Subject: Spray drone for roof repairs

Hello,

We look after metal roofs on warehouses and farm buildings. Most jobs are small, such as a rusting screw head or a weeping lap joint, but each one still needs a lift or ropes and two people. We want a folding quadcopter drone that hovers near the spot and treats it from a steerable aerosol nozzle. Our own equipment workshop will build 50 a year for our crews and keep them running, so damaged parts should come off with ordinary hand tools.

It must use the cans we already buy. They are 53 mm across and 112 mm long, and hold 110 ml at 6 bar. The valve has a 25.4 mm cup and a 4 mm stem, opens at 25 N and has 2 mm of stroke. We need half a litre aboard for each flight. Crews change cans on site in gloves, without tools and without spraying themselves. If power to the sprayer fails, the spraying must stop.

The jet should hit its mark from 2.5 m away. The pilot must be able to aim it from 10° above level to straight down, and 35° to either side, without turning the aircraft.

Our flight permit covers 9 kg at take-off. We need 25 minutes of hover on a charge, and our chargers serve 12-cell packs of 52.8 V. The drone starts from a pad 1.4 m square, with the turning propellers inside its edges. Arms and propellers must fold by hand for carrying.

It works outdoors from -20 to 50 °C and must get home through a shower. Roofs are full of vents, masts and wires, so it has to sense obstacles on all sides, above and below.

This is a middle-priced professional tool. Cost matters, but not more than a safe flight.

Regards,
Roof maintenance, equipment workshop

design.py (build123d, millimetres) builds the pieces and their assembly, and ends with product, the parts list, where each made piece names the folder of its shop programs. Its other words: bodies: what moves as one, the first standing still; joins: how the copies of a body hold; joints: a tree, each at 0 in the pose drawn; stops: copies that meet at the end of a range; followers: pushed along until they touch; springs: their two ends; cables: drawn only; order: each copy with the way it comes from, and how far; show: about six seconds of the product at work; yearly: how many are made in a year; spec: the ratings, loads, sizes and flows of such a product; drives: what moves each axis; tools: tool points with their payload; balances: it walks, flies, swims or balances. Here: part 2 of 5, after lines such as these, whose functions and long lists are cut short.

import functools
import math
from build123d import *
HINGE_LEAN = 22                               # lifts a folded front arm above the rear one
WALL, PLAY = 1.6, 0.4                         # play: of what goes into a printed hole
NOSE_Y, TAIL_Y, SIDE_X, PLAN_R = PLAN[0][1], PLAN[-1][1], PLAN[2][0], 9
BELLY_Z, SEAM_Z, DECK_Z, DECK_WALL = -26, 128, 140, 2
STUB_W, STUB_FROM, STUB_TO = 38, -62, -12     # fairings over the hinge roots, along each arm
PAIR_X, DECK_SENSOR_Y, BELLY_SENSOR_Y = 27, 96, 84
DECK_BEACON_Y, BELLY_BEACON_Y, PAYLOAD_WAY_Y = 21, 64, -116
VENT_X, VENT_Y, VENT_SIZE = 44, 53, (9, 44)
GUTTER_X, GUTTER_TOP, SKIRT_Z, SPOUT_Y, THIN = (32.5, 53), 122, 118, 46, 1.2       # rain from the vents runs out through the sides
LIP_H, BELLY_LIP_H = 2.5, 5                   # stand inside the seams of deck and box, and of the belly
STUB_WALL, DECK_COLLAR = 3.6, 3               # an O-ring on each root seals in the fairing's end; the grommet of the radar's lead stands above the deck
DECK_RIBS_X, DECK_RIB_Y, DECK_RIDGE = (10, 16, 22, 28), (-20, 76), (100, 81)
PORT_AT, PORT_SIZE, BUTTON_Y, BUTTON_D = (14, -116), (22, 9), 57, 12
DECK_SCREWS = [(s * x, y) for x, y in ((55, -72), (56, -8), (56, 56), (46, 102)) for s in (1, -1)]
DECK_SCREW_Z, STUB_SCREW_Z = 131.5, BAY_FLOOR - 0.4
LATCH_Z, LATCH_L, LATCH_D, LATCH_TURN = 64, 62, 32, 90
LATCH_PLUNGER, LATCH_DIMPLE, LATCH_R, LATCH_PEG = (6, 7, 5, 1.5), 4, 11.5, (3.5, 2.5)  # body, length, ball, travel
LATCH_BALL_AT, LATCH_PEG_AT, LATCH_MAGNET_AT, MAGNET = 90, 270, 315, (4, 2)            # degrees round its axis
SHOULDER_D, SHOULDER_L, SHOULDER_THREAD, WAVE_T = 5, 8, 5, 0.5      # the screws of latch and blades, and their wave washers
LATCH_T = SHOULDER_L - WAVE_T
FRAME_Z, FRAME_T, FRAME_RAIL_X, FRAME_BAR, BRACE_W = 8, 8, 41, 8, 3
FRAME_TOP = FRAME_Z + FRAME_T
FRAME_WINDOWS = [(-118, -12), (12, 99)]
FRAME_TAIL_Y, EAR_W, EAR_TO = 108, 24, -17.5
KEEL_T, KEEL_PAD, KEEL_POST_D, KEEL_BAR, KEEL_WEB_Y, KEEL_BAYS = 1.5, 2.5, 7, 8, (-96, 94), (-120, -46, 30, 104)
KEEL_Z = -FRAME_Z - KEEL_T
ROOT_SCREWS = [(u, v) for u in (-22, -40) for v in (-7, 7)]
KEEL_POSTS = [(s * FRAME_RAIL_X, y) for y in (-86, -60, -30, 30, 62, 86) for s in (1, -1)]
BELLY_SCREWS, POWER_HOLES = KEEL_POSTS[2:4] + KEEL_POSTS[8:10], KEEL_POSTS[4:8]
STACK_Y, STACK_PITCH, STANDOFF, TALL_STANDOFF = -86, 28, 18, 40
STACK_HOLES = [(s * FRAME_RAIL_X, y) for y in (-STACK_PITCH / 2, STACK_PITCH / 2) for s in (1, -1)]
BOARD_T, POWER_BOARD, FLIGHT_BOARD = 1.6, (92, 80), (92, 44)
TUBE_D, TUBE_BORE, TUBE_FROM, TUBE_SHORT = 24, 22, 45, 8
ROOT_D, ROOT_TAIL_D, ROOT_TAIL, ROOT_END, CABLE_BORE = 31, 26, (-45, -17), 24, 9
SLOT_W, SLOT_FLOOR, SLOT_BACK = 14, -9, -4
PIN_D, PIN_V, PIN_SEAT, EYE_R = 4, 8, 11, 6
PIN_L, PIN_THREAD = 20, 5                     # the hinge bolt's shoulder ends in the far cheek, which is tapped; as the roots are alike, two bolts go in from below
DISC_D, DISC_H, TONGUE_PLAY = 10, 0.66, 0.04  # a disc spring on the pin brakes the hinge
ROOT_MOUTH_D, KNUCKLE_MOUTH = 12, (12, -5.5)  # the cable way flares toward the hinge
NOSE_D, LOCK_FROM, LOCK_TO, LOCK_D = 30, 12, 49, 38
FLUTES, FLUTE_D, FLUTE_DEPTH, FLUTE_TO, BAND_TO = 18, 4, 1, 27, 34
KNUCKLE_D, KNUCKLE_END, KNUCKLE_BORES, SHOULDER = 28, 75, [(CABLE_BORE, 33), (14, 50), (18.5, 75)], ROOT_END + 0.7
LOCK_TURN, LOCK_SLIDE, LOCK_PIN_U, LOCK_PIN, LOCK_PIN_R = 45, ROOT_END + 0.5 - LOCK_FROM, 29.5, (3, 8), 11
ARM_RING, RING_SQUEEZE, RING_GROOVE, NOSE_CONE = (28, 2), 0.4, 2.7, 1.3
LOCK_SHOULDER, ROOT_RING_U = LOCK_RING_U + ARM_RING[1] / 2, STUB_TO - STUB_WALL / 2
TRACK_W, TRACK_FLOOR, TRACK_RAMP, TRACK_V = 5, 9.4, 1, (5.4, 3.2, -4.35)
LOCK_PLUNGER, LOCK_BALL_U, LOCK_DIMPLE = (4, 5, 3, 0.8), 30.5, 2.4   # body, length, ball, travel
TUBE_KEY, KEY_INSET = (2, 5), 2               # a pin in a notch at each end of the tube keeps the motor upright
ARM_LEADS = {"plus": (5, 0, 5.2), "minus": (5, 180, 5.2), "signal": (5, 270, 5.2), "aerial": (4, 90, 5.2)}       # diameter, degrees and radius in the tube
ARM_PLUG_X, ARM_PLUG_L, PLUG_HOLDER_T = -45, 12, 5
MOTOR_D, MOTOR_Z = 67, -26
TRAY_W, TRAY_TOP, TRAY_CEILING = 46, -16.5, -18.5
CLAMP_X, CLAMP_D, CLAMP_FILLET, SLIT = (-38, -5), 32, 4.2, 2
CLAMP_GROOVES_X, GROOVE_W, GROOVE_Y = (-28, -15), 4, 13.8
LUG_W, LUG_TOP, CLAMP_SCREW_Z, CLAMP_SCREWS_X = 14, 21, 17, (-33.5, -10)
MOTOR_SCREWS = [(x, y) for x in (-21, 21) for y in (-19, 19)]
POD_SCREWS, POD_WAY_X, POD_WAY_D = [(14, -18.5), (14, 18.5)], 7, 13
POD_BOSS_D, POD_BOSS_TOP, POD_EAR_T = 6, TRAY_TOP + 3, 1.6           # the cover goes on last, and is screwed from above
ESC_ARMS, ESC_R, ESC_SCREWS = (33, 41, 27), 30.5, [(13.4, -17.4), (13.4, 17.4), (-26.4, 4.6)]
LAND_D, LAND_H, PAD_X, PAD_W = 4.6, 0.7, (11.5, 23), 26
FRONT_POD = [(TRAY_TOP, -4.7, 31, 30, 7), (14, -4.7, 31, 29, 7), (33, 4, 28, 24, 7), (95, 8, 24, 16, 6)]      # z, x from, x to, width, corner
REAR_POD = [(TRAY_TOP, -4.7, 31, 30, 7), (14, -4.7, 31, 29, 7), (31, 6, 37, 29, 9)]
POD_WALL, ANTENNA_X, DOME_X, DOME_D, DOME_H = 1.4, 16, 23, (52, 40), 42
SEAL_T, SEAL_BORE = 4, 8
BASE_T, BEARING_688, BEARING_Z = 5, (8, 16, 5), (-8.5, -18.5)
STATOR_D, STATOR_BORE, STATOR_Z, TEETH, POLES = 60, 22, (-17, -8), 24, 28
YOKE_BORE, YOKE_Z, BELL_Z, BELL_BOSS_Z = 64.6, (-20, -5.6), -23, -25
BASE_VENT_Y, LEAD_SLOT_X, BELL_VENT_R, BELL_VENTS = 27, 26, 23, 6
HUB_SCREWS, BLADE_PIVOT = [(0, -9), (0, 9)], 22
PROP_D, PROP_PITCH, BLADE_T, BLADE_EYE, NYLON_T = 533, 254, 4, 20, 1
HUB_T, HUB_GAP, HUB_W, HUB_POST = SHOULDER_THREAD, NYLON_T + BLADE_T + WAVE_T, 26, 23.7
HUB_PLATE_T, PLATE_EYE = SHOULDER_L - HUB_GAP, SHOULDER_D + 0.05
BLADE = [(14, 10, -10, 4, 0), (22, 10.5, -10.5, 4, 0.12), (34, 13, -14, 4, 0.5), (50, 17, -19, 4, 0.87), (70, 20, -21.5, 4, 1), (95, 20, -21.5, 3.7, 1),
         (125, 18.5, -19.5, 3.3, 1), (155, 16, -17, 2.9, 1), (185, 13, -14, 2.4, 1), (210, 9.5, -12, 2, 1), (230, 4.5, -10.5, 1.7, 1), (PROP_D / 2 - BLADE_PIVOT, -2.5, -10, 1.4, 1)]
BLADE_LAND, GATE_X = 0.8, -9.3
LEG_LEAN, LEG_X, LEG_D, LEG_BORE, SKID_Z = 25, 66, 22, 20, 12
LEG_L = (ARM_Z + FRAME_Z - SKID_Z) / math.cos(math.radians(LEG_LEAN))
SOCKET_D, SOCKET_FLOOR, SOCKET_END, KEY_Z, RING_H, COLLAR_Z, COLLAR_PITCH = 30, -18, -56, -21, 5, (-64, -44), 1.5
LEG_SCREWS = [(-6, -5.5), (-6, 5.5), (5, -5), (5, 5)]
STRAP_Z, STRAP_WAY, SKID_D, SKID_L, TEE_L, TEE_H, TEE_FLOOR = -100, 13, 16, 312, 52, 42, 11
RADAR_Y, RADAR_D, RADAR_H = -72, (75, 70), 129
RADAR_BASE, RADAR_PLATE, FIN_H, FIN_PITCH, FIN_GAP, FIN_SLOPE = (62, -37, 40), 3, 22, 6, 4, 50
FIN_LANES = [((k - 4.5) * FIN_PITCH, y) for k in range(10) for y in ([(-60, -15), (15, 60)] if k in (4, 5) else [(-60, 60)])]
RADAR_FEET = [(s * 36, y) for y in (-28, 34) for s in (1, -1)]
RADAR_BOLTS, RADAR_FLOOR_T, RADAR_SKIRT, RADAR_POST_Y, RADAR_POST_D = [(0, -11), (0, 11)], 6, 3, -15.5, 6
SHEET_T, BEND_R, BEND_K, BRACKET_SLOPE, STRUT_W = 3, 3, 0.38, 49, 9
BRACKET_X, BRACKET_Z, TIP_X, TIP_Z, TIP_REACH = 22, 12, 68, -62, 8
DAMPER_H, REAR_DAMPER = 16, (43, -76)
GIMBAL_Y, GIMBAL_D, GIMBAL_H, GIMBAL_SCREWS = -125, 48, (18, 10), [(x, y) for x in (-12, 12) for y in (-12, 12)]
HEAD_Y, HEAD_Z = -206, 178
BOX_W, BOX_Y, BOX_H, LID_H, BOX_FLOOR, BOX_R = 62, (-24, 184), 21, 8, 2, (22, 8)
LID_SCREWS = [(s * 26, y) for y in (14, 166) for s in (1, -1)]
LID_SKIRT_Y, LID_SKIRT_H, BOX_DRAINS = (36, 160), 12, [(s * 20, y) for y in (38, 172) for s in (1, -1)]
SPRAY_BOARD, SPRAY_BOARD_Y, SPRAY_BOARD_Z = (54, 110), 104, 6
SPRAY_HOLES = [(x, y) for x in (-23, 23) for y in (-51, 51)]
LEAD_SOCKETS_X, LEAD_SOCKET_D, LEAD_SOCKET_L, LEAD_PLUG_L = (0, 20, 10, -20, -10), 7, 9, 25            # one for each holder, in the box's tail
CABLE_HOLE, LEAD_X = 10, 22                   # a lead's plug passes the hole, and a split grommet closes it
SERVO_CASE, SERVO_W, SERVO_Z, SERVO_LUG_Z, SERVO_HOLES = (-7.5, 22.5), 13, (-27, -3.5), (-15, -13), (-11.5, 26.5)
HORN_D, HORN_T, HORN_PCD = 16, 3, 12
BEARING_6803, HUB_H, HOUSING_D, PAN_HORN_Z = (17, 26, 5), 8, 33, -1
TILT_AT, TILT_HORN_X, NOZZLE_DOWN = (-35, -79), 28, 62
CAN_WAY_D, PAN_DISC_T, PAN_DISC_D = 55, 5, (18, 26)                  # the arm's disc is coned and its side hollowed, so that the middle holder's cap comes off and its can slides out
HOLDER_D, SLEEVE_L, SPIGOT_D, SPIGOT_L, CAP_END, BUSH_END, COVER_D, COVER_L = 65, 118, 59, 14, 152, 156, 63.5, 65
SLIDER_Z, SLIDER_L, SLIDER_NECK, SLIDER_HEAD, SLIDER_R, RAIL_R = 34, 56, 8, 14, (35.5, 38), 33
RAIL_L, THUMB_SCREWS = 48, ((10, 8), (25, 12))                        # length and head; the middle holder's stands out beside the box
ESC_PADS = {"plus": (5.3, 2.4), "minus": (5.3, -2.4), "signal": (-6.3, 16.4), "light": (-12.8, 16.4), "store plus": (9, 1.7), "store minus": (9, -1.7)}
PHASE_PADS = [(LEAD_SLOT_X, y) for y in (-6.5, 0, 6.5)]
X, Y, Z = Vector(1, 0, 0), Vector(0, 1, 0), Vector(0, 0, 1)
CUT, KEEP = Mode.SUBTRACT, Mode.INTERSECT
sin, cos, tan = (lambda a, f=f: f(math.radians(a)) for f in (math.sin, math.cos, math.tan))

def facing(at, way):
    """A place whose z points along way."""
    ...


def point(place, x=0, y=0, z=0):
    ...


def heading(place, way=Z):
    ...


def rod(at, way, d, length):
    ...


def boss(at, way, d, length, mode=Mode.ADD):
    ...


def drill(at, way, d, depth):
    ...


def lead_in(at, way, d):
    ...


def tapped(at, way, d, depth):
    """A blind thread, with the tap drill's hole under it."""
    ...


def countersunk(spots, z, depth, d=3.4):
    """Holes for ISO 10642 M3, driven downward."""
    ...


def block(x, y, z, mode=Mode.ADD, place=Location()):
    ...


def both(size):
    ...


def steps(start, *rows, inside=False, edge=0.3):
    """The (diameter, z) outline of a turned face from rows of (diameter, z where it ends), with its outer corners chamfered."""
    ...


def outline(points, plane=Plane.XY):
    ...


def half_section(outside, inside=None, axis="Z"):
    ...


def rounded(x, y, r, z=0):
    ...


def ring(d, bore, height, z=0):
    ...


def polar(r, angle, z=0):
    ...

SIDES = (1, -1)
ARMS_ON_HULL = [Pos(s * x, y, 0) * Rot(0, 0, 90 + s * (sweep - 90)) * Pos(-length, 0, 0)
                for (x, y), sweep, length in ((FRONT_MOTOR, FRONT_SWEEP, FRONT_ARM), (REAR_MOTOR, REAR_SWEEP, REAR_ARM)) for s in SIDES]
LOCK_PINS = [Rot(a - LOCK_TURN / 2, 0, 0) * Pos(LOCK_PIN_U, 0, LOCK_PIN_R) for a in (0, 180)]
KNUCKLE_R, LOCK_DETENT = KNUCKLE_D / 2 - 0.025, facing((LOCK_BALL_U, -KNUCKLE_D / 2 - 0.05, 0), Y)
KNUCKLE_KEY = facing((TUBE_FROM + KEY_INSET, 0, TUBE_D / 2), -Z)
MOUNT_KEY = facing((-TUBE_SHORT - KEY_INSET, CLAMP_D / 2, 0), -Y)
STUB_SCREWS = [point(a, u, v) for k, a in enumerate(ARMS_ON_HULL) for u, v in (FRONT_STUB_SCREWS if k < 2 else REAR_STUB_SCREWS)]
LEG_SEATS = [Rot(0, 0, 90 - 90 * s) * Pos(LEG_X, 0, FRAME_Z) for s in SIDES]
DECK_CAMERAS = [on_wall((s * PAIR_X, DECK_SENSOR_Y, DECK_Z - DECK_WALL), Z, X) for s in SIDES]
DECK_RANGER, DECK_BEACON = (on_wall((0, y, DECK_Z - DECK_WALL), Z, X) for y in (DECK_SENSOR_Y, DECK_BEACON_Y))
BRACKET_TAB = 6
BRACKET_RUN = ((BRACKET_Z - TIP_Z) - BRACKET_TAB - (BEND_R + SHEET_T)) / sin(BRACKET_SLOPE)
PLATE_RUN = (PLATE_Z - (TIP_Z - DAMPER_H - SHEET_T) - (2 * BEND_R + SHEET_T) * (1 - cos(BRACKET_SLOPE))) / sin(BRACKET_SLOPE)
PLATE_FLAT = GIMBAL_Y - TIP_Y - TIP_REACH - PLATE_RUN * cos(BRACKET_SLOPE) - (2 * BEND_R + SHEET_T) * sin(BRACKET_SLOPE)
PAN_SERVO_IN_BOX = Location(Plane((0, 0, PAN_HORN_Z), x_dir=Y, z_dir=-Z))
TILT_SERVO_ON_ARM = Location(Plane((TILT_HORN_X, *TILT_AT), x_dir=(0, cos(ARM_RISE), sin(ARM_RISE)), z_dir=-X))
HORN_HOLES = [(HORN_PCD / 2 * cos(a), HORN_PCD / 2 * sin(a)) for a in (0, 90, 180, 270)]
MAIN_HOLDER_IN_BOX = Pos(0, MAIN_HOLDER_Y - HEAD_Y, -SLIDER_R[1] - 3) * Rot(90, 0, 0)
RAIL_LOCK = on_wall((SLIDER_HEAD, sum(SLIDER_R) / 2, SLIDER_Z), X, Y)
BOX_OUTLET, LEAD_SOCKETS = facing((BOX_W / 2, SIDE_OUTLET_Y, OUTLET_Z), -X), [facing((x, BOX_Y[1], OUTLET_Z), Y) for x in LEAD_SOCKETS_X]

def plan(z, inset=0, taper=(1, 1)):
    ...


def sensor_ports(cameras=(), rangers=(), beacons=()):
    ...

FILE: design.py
def make_top_cover():
    with BuildPart() as room:
        extrude(plan(SEAM_Z, WALL), DECK_Z - DECK_WALL - SEAM_Z)
        fillet(room.faces().sort_by(Axis.Z)[-1].edges(), 4.5)
    with BuildPart() as p:
        extrude(plan(SEAM_Z), DECK_Z - SEAM_Z)
        fillet(p.faces().sort_by(Axis.Z)[-1].edges(), 6)
        add(room.part, mode=CUT)
        add([rod((x, y, SEAM_Z), Z, 9, DECK_Z - SEAM_Z - 1.5) for x, y in DECK_SCREWS] + [rod((x, RADAR_Y + y, DECK_Z - 1), -Z, 9, 7) for x, y in RADAR_FEET])
        add([rod((x, y, DECK_SCREW_Z), Z, 6.2, 10) for x, y in DECK_SCREWS] + [rod((x, RADAR_Y + y, DECK_Z), -Z, 4, 6.4) for x, y in RADAR_FEET] + [rod((0, RADAR_Y, DECK_Z), -Z, CABLE_HOLE, 3)], mode=CUT)
        add([rod((x, y, SEAM_Z), Z, 3.2, 5) for x, y in DECK_SCREWS], mode=CUT)
        with BuildSketch(Plane.XY.offset(DECK_Z)):                   # ribs and raised pads
            with Locations(*[(s * x, sum(DECK_RIB_Y) / 2) for x in DECK_RIBS_X for s in SIDES]):
                SlotOverall(DECK_RIB_Y[1] - DECK_RIB_Y[0], 2.4, rotation=90)
            with Locations((VENT_X, 2), (-VENT_X, 2)):
                SlotOverall(36, 11, rotation=90)
            with Locations((0, DECK_SENSOR_Y)):
                SlotOverall(74, 20)
            with Locations((0, DECK_RIDGE[1])):
                SlotOverall(DECK_RIDGE[0], 2.4)
            with Locations((0, DECK_BEACON_Y)):
                Circle(7.5)
        extrude(amount=0.8)
        with BuildSketch(Plane.XY.offset(DECK_Z)):                   # lids of the two accessory ports, which stay shut
            with Locations(*[(s * PORT_AT[0], PORT_AT[1]) for s in SIDES]):
                RectangleRounded(*PORT_SIZE, 2)
        extrude(amount=-0.8, mode=CUT)
        drill((0, BUTTON_Y, DECK_Z), -Z, BUTTON_D + PLAY, DECK_WALL)
        with BuildSketch(Plane.XY.offset(SKIRT_Z)):                  # each vent's skirt reaches down into its gutter
            with Locations((VENT_X, VENT_Y), (-VENT_X, VENT_Y)):
                RectangleRounded(VENT_SIZE[0] + 2, VENT_SIZE[1] + 2, 4)
        extrude(amount=DECK_Z - 1 - SKIRT_Z)
        with BuildSketch(Plane.XY.offset(DECK_Z)):
            with Locations((VENT_X, VENT_Y), (-VENT_X, VENT_Y)):
                RectangleRounded(*VENT_SIZE, 3)
        extrude(amount=SKIRT_Z - DECK_Z, mode=CUT)
        with BuildSketch(Plane.XY.offset(DECK_Z - 3.2)):             # grilles
            with Locations((VENT_X, VENT_Y), (-VENT_X, VENT_Y)):
                with GridLocations(0, 5.5, 1, 7):
                    Rectangle(VENT_SIZE[0] + 1, 1.2)
        extrude(amount=1.6)
        sensor_ports(DECK_CAMERAS, [DECK_RANGER], [DECK_BEACON])
    return p.part


def make_battery_latch():
    """Bears on both packs. It turns between the ends of its groove, clicks in at each, and its magnet tells the controller that it is shut."""
    with BuildPart() as p:
        with BuildSketch():
            SlotOverall(LATCH_L, 14)
            Circle(LATCH_D / 2)
        extrude(amount=LATCH_T)
        chamfer(p.edges().filter_by(Plane.XY), 1)
        for s in SIDES:
            extrude(rounded(sorted((s * 9, s * 28)), both(4), 1.5, LATCH_T), 5)
        drill((0, 0, 0), Z, SHOULDER_D + PLAY, LATCH_T)
        with BuildSketch():
            spare = math.degrees(PLAY / LATCH_R)
            SlotArc(Edge.make_circle(LATCH_R, start_angle=LATCH_PEG_AT - LATCH_TURN + spare, end_angle=LATCH_PEG_AT - spare), LATCH_PEG[0] + 2 * PLAY)
        extrude(amount=LATCH_PEG[1] + PLAY, mode=CUT)
        for a in (LATCH_BALL_AT, LATCH_BALL_AT - LATCH_TURN):
            drill(polar(LATCH_R, a), Z, LATCH_DIMPLE, 2)
        drill(polar(LATCH_R, LATCH_MAGNET_AT), Z, MAGNET[0] + PLAY, MAGNET[1] + 0.3)
    return p.part


def braced(x, y, w, r):
    """A window with two diagonal bars of that width left standing."""
    (x0, x1), (y0, y1) = x, y
    with BuildSketch() as s:
        with Locations((sum(x) / 2, sum(y) / 2)):
            Rectangle(x1 - x0, y1 - y0)
            for side in SIDES:
                Rectangle(2 * (y1 - y0), w, rotation=side * math.degrees(math.atan2(y1 - y0, x1 - x0)), mode=CUT)
        fillet(s.vertices(), r)
    return s.sketch


def frame_outline():
    edge = FRAME_RAIL_X + FRAME_BAR / 2
    half = [(30, NOSE_Y + WALL), (edge, NOSE_Y + WALL + 18), (edge, FRAME_TAIL_Y - 6), (edge - 8, FRAME_TAIL_Y)]
    with BuildSketch(Plane.XY.offset(FRAME_Z)) as s:
        Polygon(*half, *[(-x, y) for x, y in half[::-1]], align=None)
        for arm in ARMS_ON_HULL:
            add(arm * rounded((STUB_FROM - 4, EAR_TO), both(EAR_W), 2))
        SlotCenterToCenter(2 * (LEG_X - 3), 27)
        offset(amount=4.5)
        offset(amount=-4.5)
        for y in FRAME_WINDOWS:
            add(braced(both(2 * FRAME_RAIL_X - FRAME_BAR), y, BRACE_W, 4.2), mode=CUT)
    return s.sketch


ROOT_HOLES = [point(a, u, v) for a in ARMS_ON_HULL for u, v in ROOT_SCREWS]
FRAME_SUNK = ROOT_HOLES + [point(seat, x, y) for seat in LEG_SEATS for x, y in LEG_SCREWS] + [Vector(x, y) for x, y in KEEL_POSTS]
FRAME_TAPPED = [(v.X, v.Y) for v in STUB_SCREWS] + [(x, STACK_Y + y) for x, y in STACK_HOLES]


def make_frame():
    with BuildPart() as p:
        extrude(frame_outline(), FRAME_T)
        add([rod((x, y, FRAME_TOP), -Z, 3, FRAME_T) for x, y in FRAME_TAPPED], mode=CUT)
        countersunk(FRAME_SUNK, FRAME_TOP, FRAME_T)
        for s in SIDES:
            tapped((s * BRACKET_X, NOSE_Y + WALL, BRACKET_Z), Y, 3, 7)
    return p.part


def keel_outline():
    edge, (front, *_, back) = FRAME_RAIL_X + KEEL_POST_D / 2, KEEL_BAYS
    half = [(edge - 14, front - KEEL_BAR / 2), (edge, front + 10), (edge, back - 5), (edge - 8, back + KEEL_BAR / 2)]
    with BuildSketch(Plane.XY.offset(KEEL_Z)) as s:
        Polygon(*half, *[(-x, y) for x, y in half[::-1]], align=None)
        for arm in ARMS_ON_HULL:
            add(arm * rounded((STUB_FROM - 4, EAR_TO), both(EAR_W - 2), 3))
        offset(amount=4.5)
        offset(amount=-4.5)
        for y0, y1 in zip(KEEL_BAYS, KEEL_BAYS[1:]):
            add(braced(both(2 * FRAME_RAIL_X - KEEL_POST_D - 1), (y0 + KEEL_BAR / 2, y1 - KEEL_BAR / 2), KEEL_BAR, 4.2), mode=CUT)
    return s.sketch


def make_keel():
    """Its floor ties the undersides of the four roots, and its webs stand against the frame's rails."""
    with BuildPart() as p:
        extrude(keel_outline(), KEEL_T)
        with BuildSketch(Plane.XY.offset(-FRAME_Z)):
            with Locations(*[(s * FRAME_RAIL_X, sum(KEEL_WEB_Y) / 2) for s in SIDES]):
                Rectangle(KEEL_T, KEEL_WEB_Y[1] - KEEL_WEB_Y[0])
            with Locations(*KEEL_POSTS):
                Circle(KEEL_POST_D / 2 - 0.2)
            offset(amount=4.2)
            offset(amount=-4.2)
        extrude(amount=2 * FRAME_Z)
        add([rod((x, y, KEEL_Z), -Z, KEEL_POST_D - 0.4, KEEL_PAD) for x, y in POWER_HOLES])
        add([rod((x, y, FRAME_Z), -Z, 3, 25) for x, y in KEEL_POSTS] + [rod((v.X, v.Y, KEEL_Z), Z, 3.4, KEEL_T) for v in ROOT_HOLES], mode=CUT)
    return p.part


def board(face, *holes):
    with BuildPart() as p:
        extrude(face, BOARD_T)
        for spots, d in holes:
            for x, y in spots:
                drill((x, y, 0), Z, d, BOARD_T)
    return p.part


def make_power_board():
    return board(rounded(both(POWER_BOARD[0]), both(POWER_BOARD[1]), 3), (POWER_HOLES, 3.2))


def make_flight_controller():
    return board(rounded(both(FLIGHT_BOARD[0]), both(FLIGHT_BOARD[1]), 3), (STACK_HOLES, 3.2))


def make_spray_controller():
    return board(rounded(both(SPRAY_BOARD[0]), both(SPRAY_BOARD[1]), 3), (SPRAY_HOLES, 2.7))


def esc_outline(grow=0):
    with BuildSketch() as s:
        Rectangle(ESC_ARMS[0] + 2 * grow, ESC_ARMS[1] + 2 * grow)
        Rectangle(2 * ESC_R, ESC_ARMS[2] + 2 * grow)
        Circle(ESC_R - 0.5 + grow, mode=KEEP)
        fillet(s.vertices(), 2.6)
    return s.sketch


def make_speed_controller():
    return board(esc_outline(), (ESC_SCREWS, 2.2), (PHASE_PADS + [ESC_PADS["plus"], ESC_PADS["minus"]], 2.15), ([ESC_PADS["store plus"], ESC_PADS["store minus"]], 0.85))


# ---------------------------------------------------------------- arms
ROOT_GROOVE_D, ROOT_GROOVE = ROOT_D + 1 - 2 * (ARM_RING[1] - RING_SQUEEZE), [ROOT_RING_U + u for u in both(RING_GROOVE)]
ROOT_OUTSIDE = [*steps(ROOT_TAIL[0], (ROOT_TAIL_D, ROOT_TAIL[1]), (ROOT_D, ROOT_GROOVE[0]), (ROOT_GROOVE_D, ROOT_GROOVE[1]), (ROOT_D, LOCK_FROM - 1), (NOSE_D - 0.08, ROOT_END))[:-2],
                (NOSE_D - 0.08, ROOT_END - NOSE_CONE), (NOSE_D - 0.08 - 2 * NOSE_CONE, ROOT_END)]
ROOT_INSIDE = steps(ROOT_TAIL[0], (CABLE_BORE, ROOT_END), inside=True)


def slot_section(u, play=0):
    with BuildSketch(Plane.YZ.offset(u)) as s:
        with Locations((SLOT_BACK + 15, 0)):
            SlotCenterToCenter(30, SLOT_W - 2 * play)
    return s.sketch


def flare(u, way, d, angle):
    """A countersink on the cable way, of that diameter at u."""
    return Solid.make_cone(d / 2, CABLE_BORE / 2 - 0.5, ((d - CABLE_BORE) / 2 + 0.5) / tan(angle / 2), Plane((u, 0, 0), z_dir=way))


def hinge_root(roll):
    """Its tail's flats lie level when the root is rolled by that angle."""
    level = Rot(-roll, 0, 0)
    with BuildPart() as p:
        revolve(half_section(ROOT_OUTSIDE, ROOT_INSIDE, "X"), Axis.X)
        extrude(slot_section(SLOT_FLOOR), ROOT_END - SLOT_FLOOR, mode=CUT)
        add(flare(SLOT_FLOOR, -X, ROOT_MOUTH_D, 90), mode=CUT)
        for s in SIDES:
            block(ROOT_TAIL, both(30), (s * FRAME_Z, s * 20), CUT, level)
        drill((0, PIN_V, PIN_SEAT), Z, 8.5, 6)
        drill((0, PIN_V, PIN_SEAT), -Z, PIN_D + 0.02, PIN_L)
        drill((0, PIN_V, PIN_SEAT - PIN_L), -Z, 3, 10)
        for u, v in ROOT_SCREWS:
            drill(point(level, u, v, FRAME_Z), heading(level, -Z), 3, 2 * FRAME_Z)
    return p.part


def make_left_front_root():
    return hinge_root(HINGE_LEAN)


def make_right_front_root():
    return hinge_root(-HINGE_LEAN)


def make_rear_root():
    return hinge_root(0)


KNUCKLE_OUTSIDE = steps(-EYE_R - 1, (2 * KNUCKLE_R, TUBE_FROM), (TUBE_BORE - 0.1, KNUCKLE_END), edge=0.9)
KNUCKLE_INSIDE = steps(-EYE_R - 1, *KNUCKLE_BORES, inside=True, edge=0.5)
TRACK_END = LOCK_PIN_U + (LOCK_PIN[0] - TRACK_W) / 2
TRACK = [(TRACK_END, TRACK_V[0]), (TRACK_END, TRACK_V[1]), (TRACK_END + TRACK_RAMP, TRACK_V[2]), (TRACK_END + LOCK_SLIDE + 0.6, TRACK_V[2])]
DISC_SEAT = SLOT_W / 2 - DISC_H


def tongue_outline():
    with BuildSketch() as s:
        with Locations((0, PIN_V)):
            Circle(EYE_R)
        Polygon((-EYE_R * cos(20), PIN_V - EYE_R * sin(20)), (2, PIN_V - (EYE_R + 2 * cos(20)) / sin(20)), (KNUCKLE_END, -20), (KNUCKLE_END, 20), (SHOULDER, 20),
                (SHOULDER, PIN_V + EYE_R + 0.5), (0.9, PIN_V + EYE_R + 0.5), (0, PIN_V + EYE_R), align=None)
    return s.sketch


def make_knuckle():
    with BuildPart() as waste:
        block((-EYE_R - 1, SHOULDER), both(40), both(40))
        extrude(slot_section(-EYE_R - 1, TONGUE_PLAY), 40, mode=CUT)
    with BuildPart() as p:
        revolve(half_section(KNUCKLE_OUTSIDE, KNUCKLE_INSIDE, "X"), Axis.X)
        add(waste.part, mode=CUT)
        extrude(tongue_outline(), 20, both=True, mode=KEEP)
        drill((0, PIN_V, -10), Z, PIN_D + 0.05, 20)
        drill((0, PIN_V, DISC_SEAT), Z, DISC_D + 0.2, 2)
        add(flare(KNUCKLE_MOUTH[1] - 1, X, KNUCKLE_MOUTH[0] + 2 * tan(30), 60), mode=CUT)
        for turn in (0, 180):
            with BuildSketch(Plane(Rot(turn, 0, 0) * Pos(0, 0, TRACK_FLOOR))):
                for a, b in zip(TRACK, TRACK[1:]):
                    SlotCenterPoint((Vector(a) + Vector(b)) / 2, b, TRACK_W)
            extrude(amount=5, mode=CUT)
        drill((LOCK_BALL_U, -KNUCKLE_R, 0), Y, LOCK_DIMPLE, 1)
        drill(point(KNUCKLE_KEY), -Z, TUBE_KEY[0], TUBE_D / 2)
    return p.part


LOCK_OUTSIDE = [(LOCK_D - 1, LOCK_FROM), (LOCK_D, LOCK_FROM + 0.5), (LOCK_D, BAND_TO), (LOCK_D - 1.6, BAND_TO + 1), (LOCK_D - 1.6, LOCK_TO - 5), (30, LOCK_TO)]
LOCK_GROOVE_D, LOCK_GROOVE = ARM_RING[0] + 2 * ARM_RING[1], (LOCK_SHOULDER - RING_GROOVE, LOCK_SHOULDER)
LOCK_INSIDE = [(NOSE_D + 0.6, LOCK_FROM), (NOSE_D, LOCK_FROM + 0.3), (NOSE_D, LOCK_GROOVE[0]), *[(LOCK_GROOVE_D, u) for u in LOCK_GROOVE],
               *steps(LOCK_SHOULDER, (KNUCKLE_D, LOCK_TO - 2), (TUBE_D + 0.4, LOCK_TO), inside=True)]
LOCK_HOLES = [(Rot(0, -90, 0) * place, d) for place, d in [(pin, LOCK_PIN[0]) for pin in LOCK_PINS] + [(facing((LOCK_BALL_U, -LOCK_PIN_R, 0), -Y), LOCK_PLUNGER[0])]]


def make_lock_sleeve():
    """Slides over the root's nose."""
    with BuildPart() as p:
        revolve(half_section(LOCK_OUTSIDE, LOCK_INSIDE), Axis.Z)
        with BuildSketch(Plane.XY.offset(LOCK_FROM)):
            with PolarLocations(LOCK_D / 2 - FLUTE_DEPTH + FLUTE_D / 2, FLUTES):
                Circle(FLUTE_D / 2)
        extrude(amount=FLUTE_TO - LOCK_FROM, mode=CUT)
        for place, d in LOCK_HOLES:
            drill(point(place), heading(place), d, 10)
    return p.part


def make_arm_tube(length, rolls):
    """Notched for the motor mount's key, and for the knuckle's on a left and on a right arm."""
    end, w, deep = length - TUBE_SHORT - TUBE_FROM, TUBE_KEY[0] + 0.05, KEY_INSET + TUBE_KEY[0] / 2
    with BuildPart() as p:
        add(ring(TUBE_D, TUBE_BORE, end))
        block(both(w), (0, TUBE_D), (end - deep, end), CUT)
        for roll in rolls:
            block((-TUBE_D, 0), both(w), (0, deep + 0.5), CUT, Rot(0, 0, roll))
    return p.part


def make_tube_seal():
    """Shuts the tube's end and the clamp's slit off from the pod, and hugs the leads."""
    return ring(TUBE_D, SEAL_BORE, SEAL_T)


def make_plug_holder():
    """Squeezed into the tube, it keeps the mated plugs from rattling."""
    with BuildPart() as p:
        with BuildSketch():
            Circle(TUBE_BORE / 2 + 0.3)
            for d, a, r in ARM_LEADS.values():
                with Locations(polar(r, a)):
                    Circle(d / 2 - 0.2, mode=CUT)
        extrude(amount=PLUG_HOLDER_T)
    return p.part


def clamp_section():
    with BuildSketch(Plane.YZ.offset(CLAMP_X[0])) as s:
        Circle(CLAMP_D / 2)
        Rectangle(LUG_W, LUG_TOP, align=(Align.CENTER, Align.MIN))
        Rectangle(CLAMP_D / 2, -TRAY_TOP, align=(Align.CENTER, Align.MAX))
        with Locations((0, TRAY_TOP)):
            Rectangle(CLAMP_D + 1, TRAY_TOP - TRAY_CEILING, align=(Align.CENTER, Align.MAX))
        offset(amount=CLAMP_FILLET)
        offset(amount=-CLAMP_FILLET)
    return s.sketch


def make_motor_mount():
    with BuildPart() as p:
        with BuildSketch(Plane.XY.offset(MOTOR_Z)):
            Circle(MOTOR_D / 2)
            Rectangle(MOTOR_D, TRAY_W, mode=KEEP)
        extrude(amount=TRAY_TOP - MOTOR_Z)
        extrude(clamp_section(), CLAMP_X[1] - CLAMP_X[0])
        extrude(Pos(0, 0, MOTOR_Z) * esc_outline(0.5), TRAY_CEILING - MOTOR_Z, mode=CUT)
        drill((CLAMP_X[0], 0, 0), X, TUBE_D, CLAMP_X[1] - CLAMP_X[0])
        lead_in((CLAMP_X[0], 0, 0), X, TUBE_D)
        block(CLAMP_X, both(SLIT), (0, LUG_TOP), CUT)
        for x in CLAMP_GROOVES_X:
            for s in SIDES:
                block((x - GROOVE_W / 2, x + GROOVE_W / 2), (s * GROOVE_Y, s * 20), both(24), CUT)
        block((CLAMP_GROOVES_X[0] - GROOVE_W / 2, CLAMP_GROOVES_X[1] + GROOVE_W / 2), both(30), (CLAMP_D / 2, LUG_TOP), CUT)
        for x in CLAMP_SCREWS_X:
            drill((x, 0, CLAMP_SCREW_Z), Y, 3.4, 15)
            drill((x, LUG_W / 2 - 2, CLAMP_SCREW_Z), Y, 6, 15)
            drill((x, 0, CLAMP_SCREW_Z), -Y, 3, 15)
        for x, y in MOTOR_SCREWS:
            drill((x, y, MOTOR_Z), Z, 3.4, TRAY_TOP - MOTOR_Z)
        for x, y in POD_SCREWS:
            boss((x, y, TRAY_TOP), Z, POD_BOSS_D, POD_BOSS_TOP - TRAY_TOP)
            drill((x, y, POD_BOSS_TOP), -Z, 2, POD_BOSS_TOP - TRAY_CEILING)
        drill((POD_WAY_X, 0, TRAY_TOP), -Z, POD_WAY_D, 3)
        drill(point(MOUNT_KEY, z=-1), -Y, TUBE_KEY[0], TUBE_KEY[1] + 1)
    return p.part


def pod_sections(rows, inset=0):
    last = len(rows) - 1
    return [rounded((x0 + inset, x1 - inset), both(w - 2 * inset), r - inset, z - inset * (k == last)) for k, (z, x0, x1, w, r) in enumerate(rows)]

def pod_fittings():
    for x, y in POD_SCREWS:
        wall = math.copysign(FRONT_POD[0][3] / 2 - 1, y)
        boss((x, y, POD_BOSS_TOP), Z, POD_BOSS_D, POD_EAR_T)
        block([x + w for w in both(POD_BOSS_D)], (wall, y), (POD_BOSS_TOP, POD_BOSS_TOP + POD_EAR_T))
        drill((x, y, POD_BOSS_TOP), Z, 2.4, POD_EAR_T)
    drill((-6, 0, 0), X, SEAL_BORE + 3, 8)
    block((-6, 0), both(SEAL_BORE), (TRAY_TOP, 0), CUT)              # passes down over the leads
    block((POD_WAY_X + 4, POD_WAY_X + 8), both(40), (TRAY_TOP, TRAY_TOP + 1), CUT)        # drains
    block((25, 35), both(9 + PLAY), both(22 + PLAY), CUT)


def make_front_pod_cover():
    with BuildPart() as p:
        loft(pod_sections(FRONT_POD), ruled=True)
        fillet(p.faces().sort_by(Axis.Z)[-1].edges(), 2)
        loft(pod_sections(FRONT_POD, POD_WALL), ruled=True, mode=CUT)
        pod_fittings()
        boss((ANTENNA_X, 0, FRONT_POD[-1][0] - 1), -Z, 9, 10)
        drill((ANTENNA_X, 0, FRONT_POD[-1][0] - 2), -Z, 6 + PLAY, 9)
    return p.part


def make_rear_pod_cover():
    with BuildPart() as p:
        loft(pod_sections(REAR_POD), ruled=True)
        loft(pod_sections(REAR_POD, POD_WALL), ruled=True, mode=CUT)
        pod_fittings()
        drill((DOME_X, 0, REAR_POD[-1][0]), -Z, 10 + PLAY, 3)
    return p.part


def make_antenna_dome():
    with BuildPart() as p:
        Cone(DOME_D[0] / 2, DOME_D[1] / 2, DOME_H, align=(Align.CENTER, Align.CENTER, Align.MIN))
        fillet(p.edges().sort_by(Axis.Z)[-1], 3)
        Cone(DOME_D[0] / 2 - 1.8, DOME_D[1] / 2 - 1.3, DOME_H - 1.5, align=(Align.CENTER, Align.CENTER, Align.MIN), mode=CUT)
        drill((0, 0, 0), Z, DOME_D[0] - 3.3, 3)
    return p.part


# ---------------------------------------------------------------- motors and propellers
BASE_OUTSIDE = steps(BEARING_Z[1], (STATOR_BORE - 0.05, STATOR_Z[1]), (25, -BASE_T), (MOTOR_D, 0), edge=0.4)
# the outer rings slide in and are bonded; the lower one takes the thrust, and the upper one stands clear of its shoulder
BEARING_SEAT_D, SPACER_Z = BEARING_688[1] + 0.03, (BEARING_Z[1] + BEARING_688[2], BEARING_Z[0])
BASE_INSIDE = steps(BEARING_Z[1], (BEARING_SEAT_D, SPACER_Z[0]), (14, SPACER_Z[1] - 0.1), (BEARING_SEAT_D, -1.5), (22, 0), inside=True)       # the last is room for the solder joints


def make_motor_base():
    with BuildPart() as p:
        revolve(half_section(BASE_OUTSIDE, BASE_INSIDE), Axis.Z)
        with BuildSketch():
            with Locations((0, BASE_VENT_Y), (0, -BASE_VENT_Y)):
                SlotOverall(22, 5)
            with Locations((LEAD_SLOT_X, 0)):
                SlotOverall(19, 5, rotation=90)
        extrude(amount=-BASE_T, mode=CUT)
        add([rod((x, y, 0), Z, LAND_D, LAND_H) for x, y in ESC_SCREWS])
        for holes, d in ((MOTOR_SCREWS, 3), (ESC_SCREWS, 2)):
            for x, y in holes:
                drill((x, y, LAND_H), -Z, d, BASE_T + LAND_H)
    return p.part


BELL_OUTSIDE = [(29.4, BELL_BOSS_Z), (30, BELL_BOSS_Z + 0.3), (30, BELL_Z), (MOTOR_D - 3, BELL_Z), (MOTOR_D, BELL_Z + 1.5), (MOTOR_D, YOKE_Z[0]),
                (YOKE_BORE - 0.05, YOKE_Z[0]), (YOKE_BORE - 0.05, YOKE_Z[0] + 1.7), (YOKE_BORE - 0.65, YOKE_Z[0] + 2)]
BELL_INSIDE = steps(BELL_BOSS_Z, (BEARING_688[0], YOKE_Z[0]), (YOKE_BORE - 3, YOKE_Z[0] + 2), inside=True)


def make_motor_bell():
    with BuildPart() as p:
        revolve(half_section(BELL_OUTSIDE, BELL_INSIDE), Axis.Z)
        with BuildSketch(Plane.XY.offset(YOKE_Z[0])):
            with PolarLocations(BELL_VENT_R, BELL_VENTS):
                Circle(6.5)
        extrude(amount=BELL_Z - YOKE_Z[0], mode=CUT)
        for x, y in HUB_SCREWS:
            drill((x, y, BELL_BOSS_Z), Z, 3, YOKE_Z[0] - BELL_BOSS_Z)
    return p.part


SHAFT_TOP, SHAFT_SEAT, SHAFT_JOURNAL = BEARING_Z[0] + BEARING_688[2] + 0.1, BEARING_688[0] + 0.03, BEARING_688[0] + 0.005
SHAFT_OUTSIDE = (steps(BELL_BOSS_Z - 3, (BEARING_688[0] - 0.05, BELL_BOSS_Z))[:3]
                 + steps(BELL_BOSS_Z + 0.2, (SHAFT_SEAT, YOKE_Z[0]), (10.4, BEARING_Z[1]), (SHAFT_JOURNAL, SHAFT_TOP))[1:])
SHAFT_THREAD = 7.5


def make_motor_shaft():
    with BuildPart() as p:
        revolve(half_section(SHAFT_OUTSIDE), Axis.Z)
        tapped((0, 0, SHAFT_TOP), -Z, 4, SHAFT_THREAD)
    return p.part


def hub_face():
    half = [(HUB_POST / 2, HUB_W / 2), (BLADE_PIVOT + 7, 6)]
    with BuildSketch() as s:
        Polygon(*[(x, -y) for x, y in half], *half[::-1], *[(-x, y) for x, y in half], *[(-x, -y) for x, y in half[::-1]], align=None)
        fillet([v for v in s.vertices() if abs(v.X) > BLADE_PIVOT], 5)
        with Locations(*HUB_SCREWS):
            Circle(1.7, mode=CUT)
    return s.sketch


def make_propeller_hub():
    with BuildPart() as p:
        extrude(hub_face(), -HUB_T - HUB_GAP)
        for s in SIDES:
            block((s * HUB_POST / 2, s * 40), both(40), (-HUB_T, -20), CUT)
            drill((s * BLADE_PIVOT, 0, 0), -Z, 4, HUB_T)
        drill((0, 0, 0), -Z, BEARING_688[0], HUB_T + HUB_GAP)
        lead_in((0, 0, 0), -Z, BEARING_688[0])
    return p.part


def make_hub_plate():
    """Its reamed eyes hold the far ends of the blade bolts against the blades' pull."""
    with BuildPart() as p:
        extrude(hub_face(), HUB_PLATE_T)
        for s in SIDES:
            drill((s * BLADE_PIVOT, 0, 0), Z, PLATE_EYE, HUB_PLATE_T)
    return p.part


def blade_slope(row):
    return row[4] * PROP_PITCH / (2 * math.pi * (row[0] + BLADE_PIVOT))


def blade_section(row):
    """An aerofoil that is sheared to its pitch, so that it leaves the mould; at the root it is the eye's flat bar."""
    x, lead, trail, thick, share = row
    slope, foil = blade_slope(row), min(1, 1.6 * share)
    land = thick + (BLADE_LAND - thick) * foil
    stations = [(0, 0), (0.06, 0.45), (0.16, 0.83), (0.32, 1), (0.55, 0.84), (0.8, 0.43), (1, 0)]
    faces = [[Vector(x, (y := lead + (trail - lead) * t), slope * y + side * (land / 2 + (thick - land) * h * part)) for t, h in stations] for side, part in ((1, 0.8), (-1, 0.2))]
    along = [t for t, _ in stations]
    return Face(Wire([Edge.make_spline(faces[0], parameters=along), Edge.make_line(faces[0][-1], faces[1][-1]),
                      Edge.make_spline(faces[1][::-1], parameters=[1 - t for t in along[::-1]]), Edge.make_line(faces[1][0], faces[0][0])]))


@functools.cache
def make_anticlockwise_blade():
    with BuildPart() as p:
        loft([blade_section(row) for row in BLADE])
        block((0, BLADE[0][0]), both(BLADE_EYE), both(BLADE_T))
        boss((0, 0, -BLADE_T / 2), Z, BLADE_EYE, BLADE_T)
        drill((0, 0, -BLADE_T / 2), Z, 5.2, BLADE_T)
        block((-BLADE_EYE, GATE_X), both(BLADE_EYE), both(BLADE_T), CUT)       # keeps the gate's mark off the hub
    return p.part


def make_clockwise_blade():
    with BuildPart() as p:
        add(mirror(make_anticlockwise_blade(), Plane.XZ, mode=Mode.PRIVATE))
    return p.part


# ---------------------------------------------------------------- legs
SOCKET_OUTSIDE = [(SOCKET_D - 1.6, SOCKET_END), (SOCKET_D, SOCKET_END + 0.8), (SOCKET_D, 8)]
SOCKET_INSIDE = [(LEG_D + 0.9, SOCKET_END), (LEG_D + 0.1, SOCKET_END + 0.4), (LEG_D + 0.1, SOCKET_FLOOR), (0, SOCKET_FLOOR), (0, 8)]
SOCKET_SEAT = Rot(0, LEG_LEAN, 0)


def make_leg_socket():
    with BuildPart() as p:
        revolve(half_section(SOCKET_OUTSIDE, SOCKET_INSIDE), Axis.Z)
        block(both(60), both(60), (0, 30), CUT, SOCKET_SEAT)
        for x, y in LEG_SCREWS:
            tapped(point(SOCKET_SEAT, x, y), heading(SOCKET_SEAT, -Z), 3, 9)
        drill((0, -20, KEY_Z), Y, 3, 40)
    return p.part


RING_OUTSIDE, RING_INSIDE = steps(0, (28, RING_H)), steps(0, (LEG_D + 0.1, RING_H), inside=True)
COLLAR_OUTSIDE = [(28, COLLAR_Z[0]), (35, COLLAR_Z[0] + 4), (35, COLLAR_Z[1] - 0.5), (34, COLLAR_Z[1])]
COLLAR_INSIDE = steps(COLLAR_Z[0], (LEG_D + 0.4, SOCKET_END - RING_H), (28.4, SOCKET_END - 1), (SOCKET_D, COLLAR_Z[1]), inside=True, edge=0.5)


def make_leg_ring():
    with BuildPart() as p:
        revolve(half_section(RING_OUTSIDE, RING_INSIDE), Axis.Z)
    return p.part


def make_leg_collar():
    with BuildPart() as p:
        revolve(half_section(COLLAR_OUTSIDE, COLLAR_INSIDE), Axis.Z)
    return p.part


def make_leg_tube():
    """The notch in its top keys it on the socket's pin."""
    with BuildPart() as p:
        add(ring(LEG_D, LEG_BORE, LEG_L - TEE_FLOOR + SOCKET_FLOOR - 0.5, TEE_FLOOR - LEG_L))
        block(both(3.1), both(30), (KEY_Z - 3, 0), CUT)
    return p.part


def make_skid_tee():
    with BuildPart() as p:
        boss((0, -TEE_L / 2, 0), Y, SKID_D + 5, TEE_L)
        chamfer(p.edges().filter_by(GeomType.CIRCLE), 1.2)
        revolve(half_section([(18, 0), (LEG_D + 5, TEE_FLOOR - 2), (LEG_D + 5, TEE_H - 1), (LEG_D + 3, TEE_H)]), Axis.Z)
        extrude(outline([(-23, 8), (23, 8), (12, 30), (-12, 30)], Plane.YZ), 1.5, both=True)
        drill((0, 0, TEE_FLOOR), Z, LEG_D + 0.3, TEE_H)
        drill((0, -TEE_L / 2, 0), Y, SKID_D + 0.3, TEE_L)
        lead_in((0, 0, TEE_H), -Z, LEG_D + 0.3)
        for s in SIDES:
            lead_in((0, s * TEE_L / 2, 0), Y * -s, SKID_D + 0.3)
    return p.part


# ---------------------------------------------------------------- radar
FIN_SLOPE_PLANE = Pos(0, RADAR_BASE[1], RADAR_PLATE) * Rot(FIN_SLOPE, 0, 0)
GROMMET_SEAT_D, GROMMET_SEAT = CABLE_HOLE + 4, 0.8 * DECK_COLLAR     # squeezes the collar of the deck's grommet


def fin_gaps():
    with BuildSketch(Plane.XY.offset(RADAR_PLATE)) as s:
        for x, y in FIN_LANES:
            with Locations((x, sum(y) / 2)):
                SlotOverall(y[1] - y[0], FIN_GAP, rotation=90)
    return s.sketch


def radar_block():
    """The block of fins, with a post at each side behind their slope."""
    w, front, back = RADAR_BASE
    with BuildSketch() as s:
        add(rounded(both(w), (front, back), 0.5))
        with Locations(*[(side * w / 2, RADAR_POST_Y) for side in SIDES]):
            Circle(RADAR_POST_D / 2)
        fillet([v for v in s.vertices() if abs(abs(v.X) - w / 2) < 0.01 and 1 < abs(v.Y - RADAR_POST_Y) < RADAR_POST_D], 3.2)
    return s.sketch


def make_radar_base():
    w, front, back = RADAR_BASE
    with BuildPart() as p:
        with BuildSketch() as foot:
            add(rounded(both(w), (front, back), 0.5))
            (x, y0), (_, y1) = RADAR_FEET[::2]
            add(rounded(both(2 * x + 10), (y0 - 5, RADAR_POST_Y + RADAR_POST_D), 5))
            with Locations((0, y1)):
                SlotCenterToCenter(2 * x, 10)
            fillet([v for v in foot.vertices() if abs(abs(v.X) - w / 2) < 0.01 and front + 2 < v.Y < back - 2], 3.2)
        extrude(amount=RADAR_PLATE)
        extrude(radar_block(), FIN_H)
        block(both(100), (0, 60), (0, 40), CUT, FIN_SLOPE_PLANE)
        extrude(fin_gaps(), FIN_H, mode=CUT)
        for x, y in RADAR_FEET:
            drill((x, y, 0), Z, 3.4, RADAR_PLATE)
        for x, y in RADAR_BOLTS:
            drill((x, y, 0), Z, 3.4, FIN_H)
            drill((x, y, 0), Z, 6, 10)
        drill((0, 0, 0), Z, CABLE_HOLE, FIN_H)
        drill((0, 0, 0), Z, GROMMET_SEAT_D, GROMMET_SEAT)
    return p.part


FLOOR_D = RADAR_D[0] - 2 * WALL - PLAY
FLOOR_OUTSIDE = steps(0, (FLOOR_D, RADAR_FLOOR_T), edge=0.5)
FLOOR_INSIDE = steps(0, (CABLE_HOLE, 2), (FLOOR_D - 12, RADAR_FLOOR_T), inside=True)
RADAR_COVER_SCREWS = [Rot(0, 0, a) * facing((RADAR_D[0] / 2, 0, RADAR_SKIRT), X) for a in (90, 210, 330)]


def make_radar_floor():
    with BuildPart() as p:
        revolve(half_section(FLOOR_OUTSIDE, FLOOR_INSIDE), Axis.Z)
        for x, y in RADAR_BOLTS:
            drill((x, y, 0), Z, 3.4, 2)
        for place in RADAR_COVER_SCREWS:
            drill(point(place), heading(place, -Z), 2, 9)
    return p.part


def make_radar_cover():
    h, (d0, d1) = RADAR_H - FIN_H, RADAR_D
    with BuildPart() as p:
        revolve(half_section([(d0, 0), (d0, 10), (d1, h)]), Axis.Z)
        fillet(p.edges().sort_by(Axis.Z)[-1], 4)
        revolve(half_section([(d0 - 2 * WALL, 0), (d0 - 2 * WALL, 10), (d1 - 2 * WALL, h - 5), (d1 - 9, h - 2.2)]), Axis.Z, mode=CUT)
        drill((0, 0, h), -Z, d1 - 16, 0.6)
        for place in RADAR_COVER_SCREWS:
            drill(point(place, z=1), heading(place, -Z), 2.4, 4)
    return p.part


# ---------------------------------------------------------------- nose bracket
def allowance(angle):
    return math.radians(abs(angle)) * (BEND_R + BEND_K * SHEET_T)


def bend_list(start, run, first, second):
    """Two bends with a straight run between them: (where it starts in the flat, angle)."""
    return [(start, first), (start + allowance(first) + run, second)]


BRACKET_BENDS = bend_list(BRACKET_TAB, BRACKET_RUN, 90 - BRACKET_SLOPE, BRACKET_SLOPE)
PLATE_BENDS = bend_list(PLATE_FLAT, PLATE_RUN, -BRACKET_SLOPE, BRACKET_SLOPE)


def struts(bends, root_x):
    """Two struts that spread between the bends and end in the dampers' eyes."""
    (s0, a0), (s1, a1) = bends
    top, eye, w = s0 + allowance(a0) + 2, s1 + allowance(a1) + TIP_REACH, STRUT_W / 2
    path = [(root_x, s0 - 6, w), (root_x, top, w + 0.6), (TIP_X, s1 - 2, w + 0.6), (TIP_X, eye, w + 0.6)]
    with BuildSketch() as s:
        Polygon(*[(x + w + 0.6, y) for x, y, _ in path], *[(x - w - 0.6, y) for x, y, _ in path[::-1]], align=None)
        with Locations((TIP_X, eye)):
            Circle(6.5)
            Circle(1.7, mode=CUT)
        mirror(about=Plane.YZ)
    return s.sketch


def bracket_flat():
    bar = BRACKET_BENDS[0][0] + allowance(BRACKET_BENDS[0][1]) + BRACKET_RUN * 0.55
    with BuildSketch() as s:
        add(struts(BRACKET_BENDS, BRACKET_X))
        add(rounded(both(2 * BRACKET_X + STRUT_W + 1.2), (-5.5, BRACKET_TAB - 1), 2))
        with Locations((0, bar)):
            Rectangle(BRACKET_X + TIP_X + 4, 8)
        with Locations((BRACKET_X, 0), (-BRACKET_X, 0)):
            Circle(1.7, mode=CUT)
    return s.sketch


def damper_plate_flat():
    root_x, rear = 27, (REAR_DAMPER[0], GIMBAL_Y - REAR_DAMPER[1])
    with BuildSketch() as s:
        add(struts(PLATE_BENDS, root_x))
        add(rounded(both(2 * root_x + STRUT_W + 1.2), (-22, PLATE_FLAT - 4), 2))
        for side in SIDES:
            with Locations((side * rear[0], rear[1])):
                SlotCenterPoint((-side * 10, 17), (0, 0), 12)
                Circle(1.7, mode=CUT)
        with Locations(*GIMBAL_SCREWS):
            Circle(1.7, mode=CUT)
        Circle(8, mode=CUT)
    return s.sketch


def fold(flat, bends):
    """Adds the flat's panels and bends to the part, each where the brake leaves it."""
    place, start = Location(), -200
    panel = lambda y0, y1: (flat & Pos(0, (y0 + y1) / 2) * Face.make_rect(400, y1 - y0)).faces()
    for s, angle in [*bends, (300, 0)]:
        for face in panel(start, s):
            extrude(place * face, SHEET_T, dir=heading(place))
        if angle:
            centre, start = SHEET_T + BEND_R if angle > 0 else -BEND_R, s + allowance(angle)
            for box in (face.bounding_box() for face in panel(s, start)):
                strip = outline([(box.min.X, 0), (box.max.X, 0), (box.max.X, SHEET_T), (box.min.X, SHEET_T)], Plane.XZ.offset(-s))
                revolve(place * strip, Axis(point(place, 0, s, centre), heading(place, X * math.copysign(1, angle))), abs(angle))
            place = place * Pos(0, s, centre) * Rot(angle, 0, 0) * Pos(0, -start, -centre)


def make_nose_bracket():
    """Bent from sheet, as a die casting doesn't pay in this lot."""
    flat = bracket_flat()
    with BuildPart() as p:
        fold(flat, BRACKET_BENDS)
    return p.part


def make_damper_plate():
    flat = damper_plate_flat()
    with BuildPart() as p:
        fold(flat, PLATE_BENDS)
    return p.part


# ---------------------------------------------------------------- spray head
def slider_section(play=0):
    neck, head, (r0, r1) = SLIDER_NECK / 2 + play, SLIDER_HEAD / 2 + play, (SLIDER_R[0] - play, SLIDER_R[1] + play)
    half = [(neck, HOLDER_D / 2 - 1.2), (neck, r0), (head, r0), (head, r1)]
    return outline(half + [(-x, y) for x, y in half[::-1]])


def rail(holder, back):
    """The T-slot for a holder at that place, with the boss of its thumb screw."""
    block(both(SLIDER_HEAD + 7), (RAIL_R, back), (SLIDER_Z - RAIL_L / 2, SLIDER_Z + RAIL_L / 2), place=holder)
    lock = holder * RAIL_LOCK
    boss(point(lock), heading(lock, -Z), 7, 6)
    extrude(holder * Pos(0, 0, SLIDER_Z) * slider_section(0.25), RAIL_L / 2, both=True, mode=CUT)
    drill(point(lock), heading(lock, -Z), 4, 4)
    drill(point(lock), heading(lock, -Z), 3.4, 9)


HEAD_SEAT_D = BEARING_6803[1] + 0.03


def servo_seat(servo, foot):
    """Posts under a servo's lugs from foot, and the seat of the hub's bearing, which is bored after printing."""
    for x in SERVO_HOLES:
        boss(point(servo, x, 0, SERVO_LUG_Z[1]), heading(servo), 6.5, foot - SERVO_LUG_Z[1])
        drill(point(servo, x, 0, SERVO_LUG_Z[1]), heading(servo), 1.7, 8.5)
    drill(point(servo, z=1), heading(servo), HEAD_SEAT_D, 8)
    lead_in(point(servo, z=1 + BEARING_6803[2]), heading(servo, -Z), HEAD_SEAT_D)
    drill(point(servo, z=-1), heading(servo), 22.5, 3)
    drill(point(servo, z=-4), heading(servo), HORN_D + 1, 4)


def box_outline(z, inset=0):
    with BuildSketch(Plane.XY.offset(z)) as s:
        with Locations((0, sum(BOX_Y) / 2)):
            Rectangle(BOX_W - 2 * inset, BOX_Y[1] - BOX_Y[0] - 2 * inset)
        ends = s.vertices().group_by(Axis.Y)
        fillet(ends[0], BOX_R[0] - inset)
        fillet(s.vertices().group_by(Axis.Y)[-1], BOX_R[1] - inset)
    return s.sketch


def make_control_box():
    with BuildPart() as p:
        extrude(box_outline(0), BOX_H)
        chamfer(p.faces().sort_by(Axis.Z)[0].edges(), 1.5)
        extrude(box_outline(BOX_FLOOR, WALL), BOX_H, mode=CUT)
        boss((0, 0, PAN_HORN_Z - 6), Z, HOUSING_D, 6 - PAN_HORN_Z)
        servo_seat(PAN_SERVO_IN_BOX, -2.5)
        for x, y in LID_SCREWS:
            boss((x, y, 1), Z, 7, BOX_H - 1)
            drill((x, y, BOX_H), -Z, 2.3, 9)
        for x, y in SPRAY_HOLES:
            boss((x, SPRAY_BOARD_Y + y, 1), Z, 5.5, SPRAY_BOARD_Z - 1)
            drill((x, SPRAY_BOARD_Y + y, SPRAY_BOARD_Z), -Z, 1.7, SPRAY_BOARD_Z)
        rail(MAIN_HOLDER_IN_BOX, SLIDER_R[1] + 3.5)
        block(both(BOX_W - 10), (BOX_Y[1] - 4, BOX_Y[1] - 1.2), (1.5, BOX_H - LIP_H - 1))
        add([rod(point(place), -Y, LEAD_SOCKET_D + PLAY, 5) for place in LEAD_SOCKETS] + [rod(point(BOX_OUTLET), -X, CABLE_HOLE, 3)] + [rod((x, y, 0), Z, 2, BOX_FLOOR) for x, y in BOX_DRAINS], mode=CUT)
    return p.part


def make_control_box_lid():
    """The head hangs from its middle, so two skirts reach down into the box; its lip keeps the rain out of the seam."""
    with BuildPart() as room:
        extrude(box_outline(0, WALL + PLAY + THIN), LID_H - 2)
        fillet(room.faces().sort_by(Axis.Z)[-1].edges(), 3.5)
        add([rod((x, y, 0), Z, 9, LID_H) for x, y in LID_SCREWS], mode=CUT)
    with BuildPart() as lip:
        extrude(box_outline(0, WALL + PLAY), -LIP_H)
        block(both(BOX_W - 2 * (WALL + PLAY)), LID_SKIRT_Y, (-LID_SKIRT_H, 0))
        extrude(box_outline(0, WALL + PLAY + THIN), -LID_SKIRT_H, mode=CUT)
        add([rod((x, y, 0), -Z, 7 + 2 * PLAY, LID_SKIRT_H) for x, y in LID_SCREWS], mode=CUT)
    with BuildPart() as p:
        extrude(box_outline(0), LID_H)
        fillet(p.faces().sort_by(Axis.Z)[-1].edges(), 6.5)
        add(room.part, mode=CUT)
        add(lip.part)
        for x, y in LID_SCREWS:
            drill((x, y, 2.5), Z, 6, 8)
            drill((x, y, 0), Z, 3.2, 3)
        for x, y in GIMBAL_SCREWS:
            drill((x, GIMBAL_Y - HEAD_Y + y, LID_H), -Z, 3.4, 2)
        drill((0, GIMBAL_Y - HEAD_Y, LID_H), -Z, 12, 2)
    return p.part


SERVO_HUB_OUTSIDE = steps(0, (BEARING_6803[0] + 0.01, 1 + BEARING_6803[2]), (19.6, HUB_H), (5.9, HUB_H + 2))


def make_servo_hub():
    with BuildPart() as p:
        revolve(half_section(SERVO_HUB_OUTSIDE), Axis.Z)
        for x, y in HORN_HOLES:
            drill((x, y, 0), Z, 2.2, HUB_H)
    return p.part


def hub_holes(hub, thick, more=0):
    """In a link that is screwed to a servo hub; a printed link needs more room."""
    drill(point(hub, z=HUB_H), heading(hub), 6 + more, thick)
    lead_in(point(hub, z=HUB_H), heading(hub), 6 + more)
    for x, y in HORN_HOLES:
        drill(point(hub, x, y, HUB_H), heading(hub), 2.2 + more, thick)
        drill(point(hub, x, y, HUB_H + 3), heading(hub), 4.2 + more, thick)


def make_pan_arm():
    inner, outer = TILT_HORN_X - 6, TILT_HORN_X + 2.5
    with BuildPart() as p:
        with BuildSketch(Plane.YZ.offset(inner)):
            with Locations(TILT_AT):
                Circle(HOUSING_D / 2)
            Polygon((TILT_AT[0] - 12, TILT_AT[1] + 6), (TILT_AT[0] + 12, TILT_AT[1] - 5), (9, -10), (9, 0), (-13, 0), align=None)
        extrude(amount=outer - inner)
        # the arm's shoulder shields the servo from above
        rows = [(0, (inner - 8, outer + 4), (-13, 9)), (-14, (inner - 3, outer + 14), (-20, 6)), (-40, (inner, outer + 19), (-30, -6))]
        loft([rounded(x, y, 6, z) for z, x, y in rows])
        rows = [(-10, (outer + 2, outer + 10), (-15, 4)), (-41, (outer + 3, outer + 17), (-28, -8.5))]
        loft([rounded(x, y, 3.5, z) for z, x, y in rows], mode=CUT)
        loft([rounded((outer - 2, outer + more), y, 0.9, z) for z, more, y in ((-38, 3, (-29, -6)), (-44, 3, (-31, -9)), (-50, 0.2, (-33, -12)))], ruled=True)
        revolve(half_section([(PAN_DISC_D[0], -PAN_DISC_T), (PAN_DISC_D[1], 0)]), Axis.Z)
        block((2, inner + 2), (-12, 8), (-PAN_DISC_T, 0))
        drill((0, 30, MAIN_HOLDER_IN_BOX.position.Z - PAN_HORN_Z + HUB_H - 0.6), -Y, CAN_WAY_D, 100)
        hub_holes(Location(Plane((0, 0, HUB_H), x_dir=Y, z_dir=-Z)), PAN_DISC_T, 0.2)
        servo_seat(TILT_SERVO_ON_ARM, -2)
    return p.part
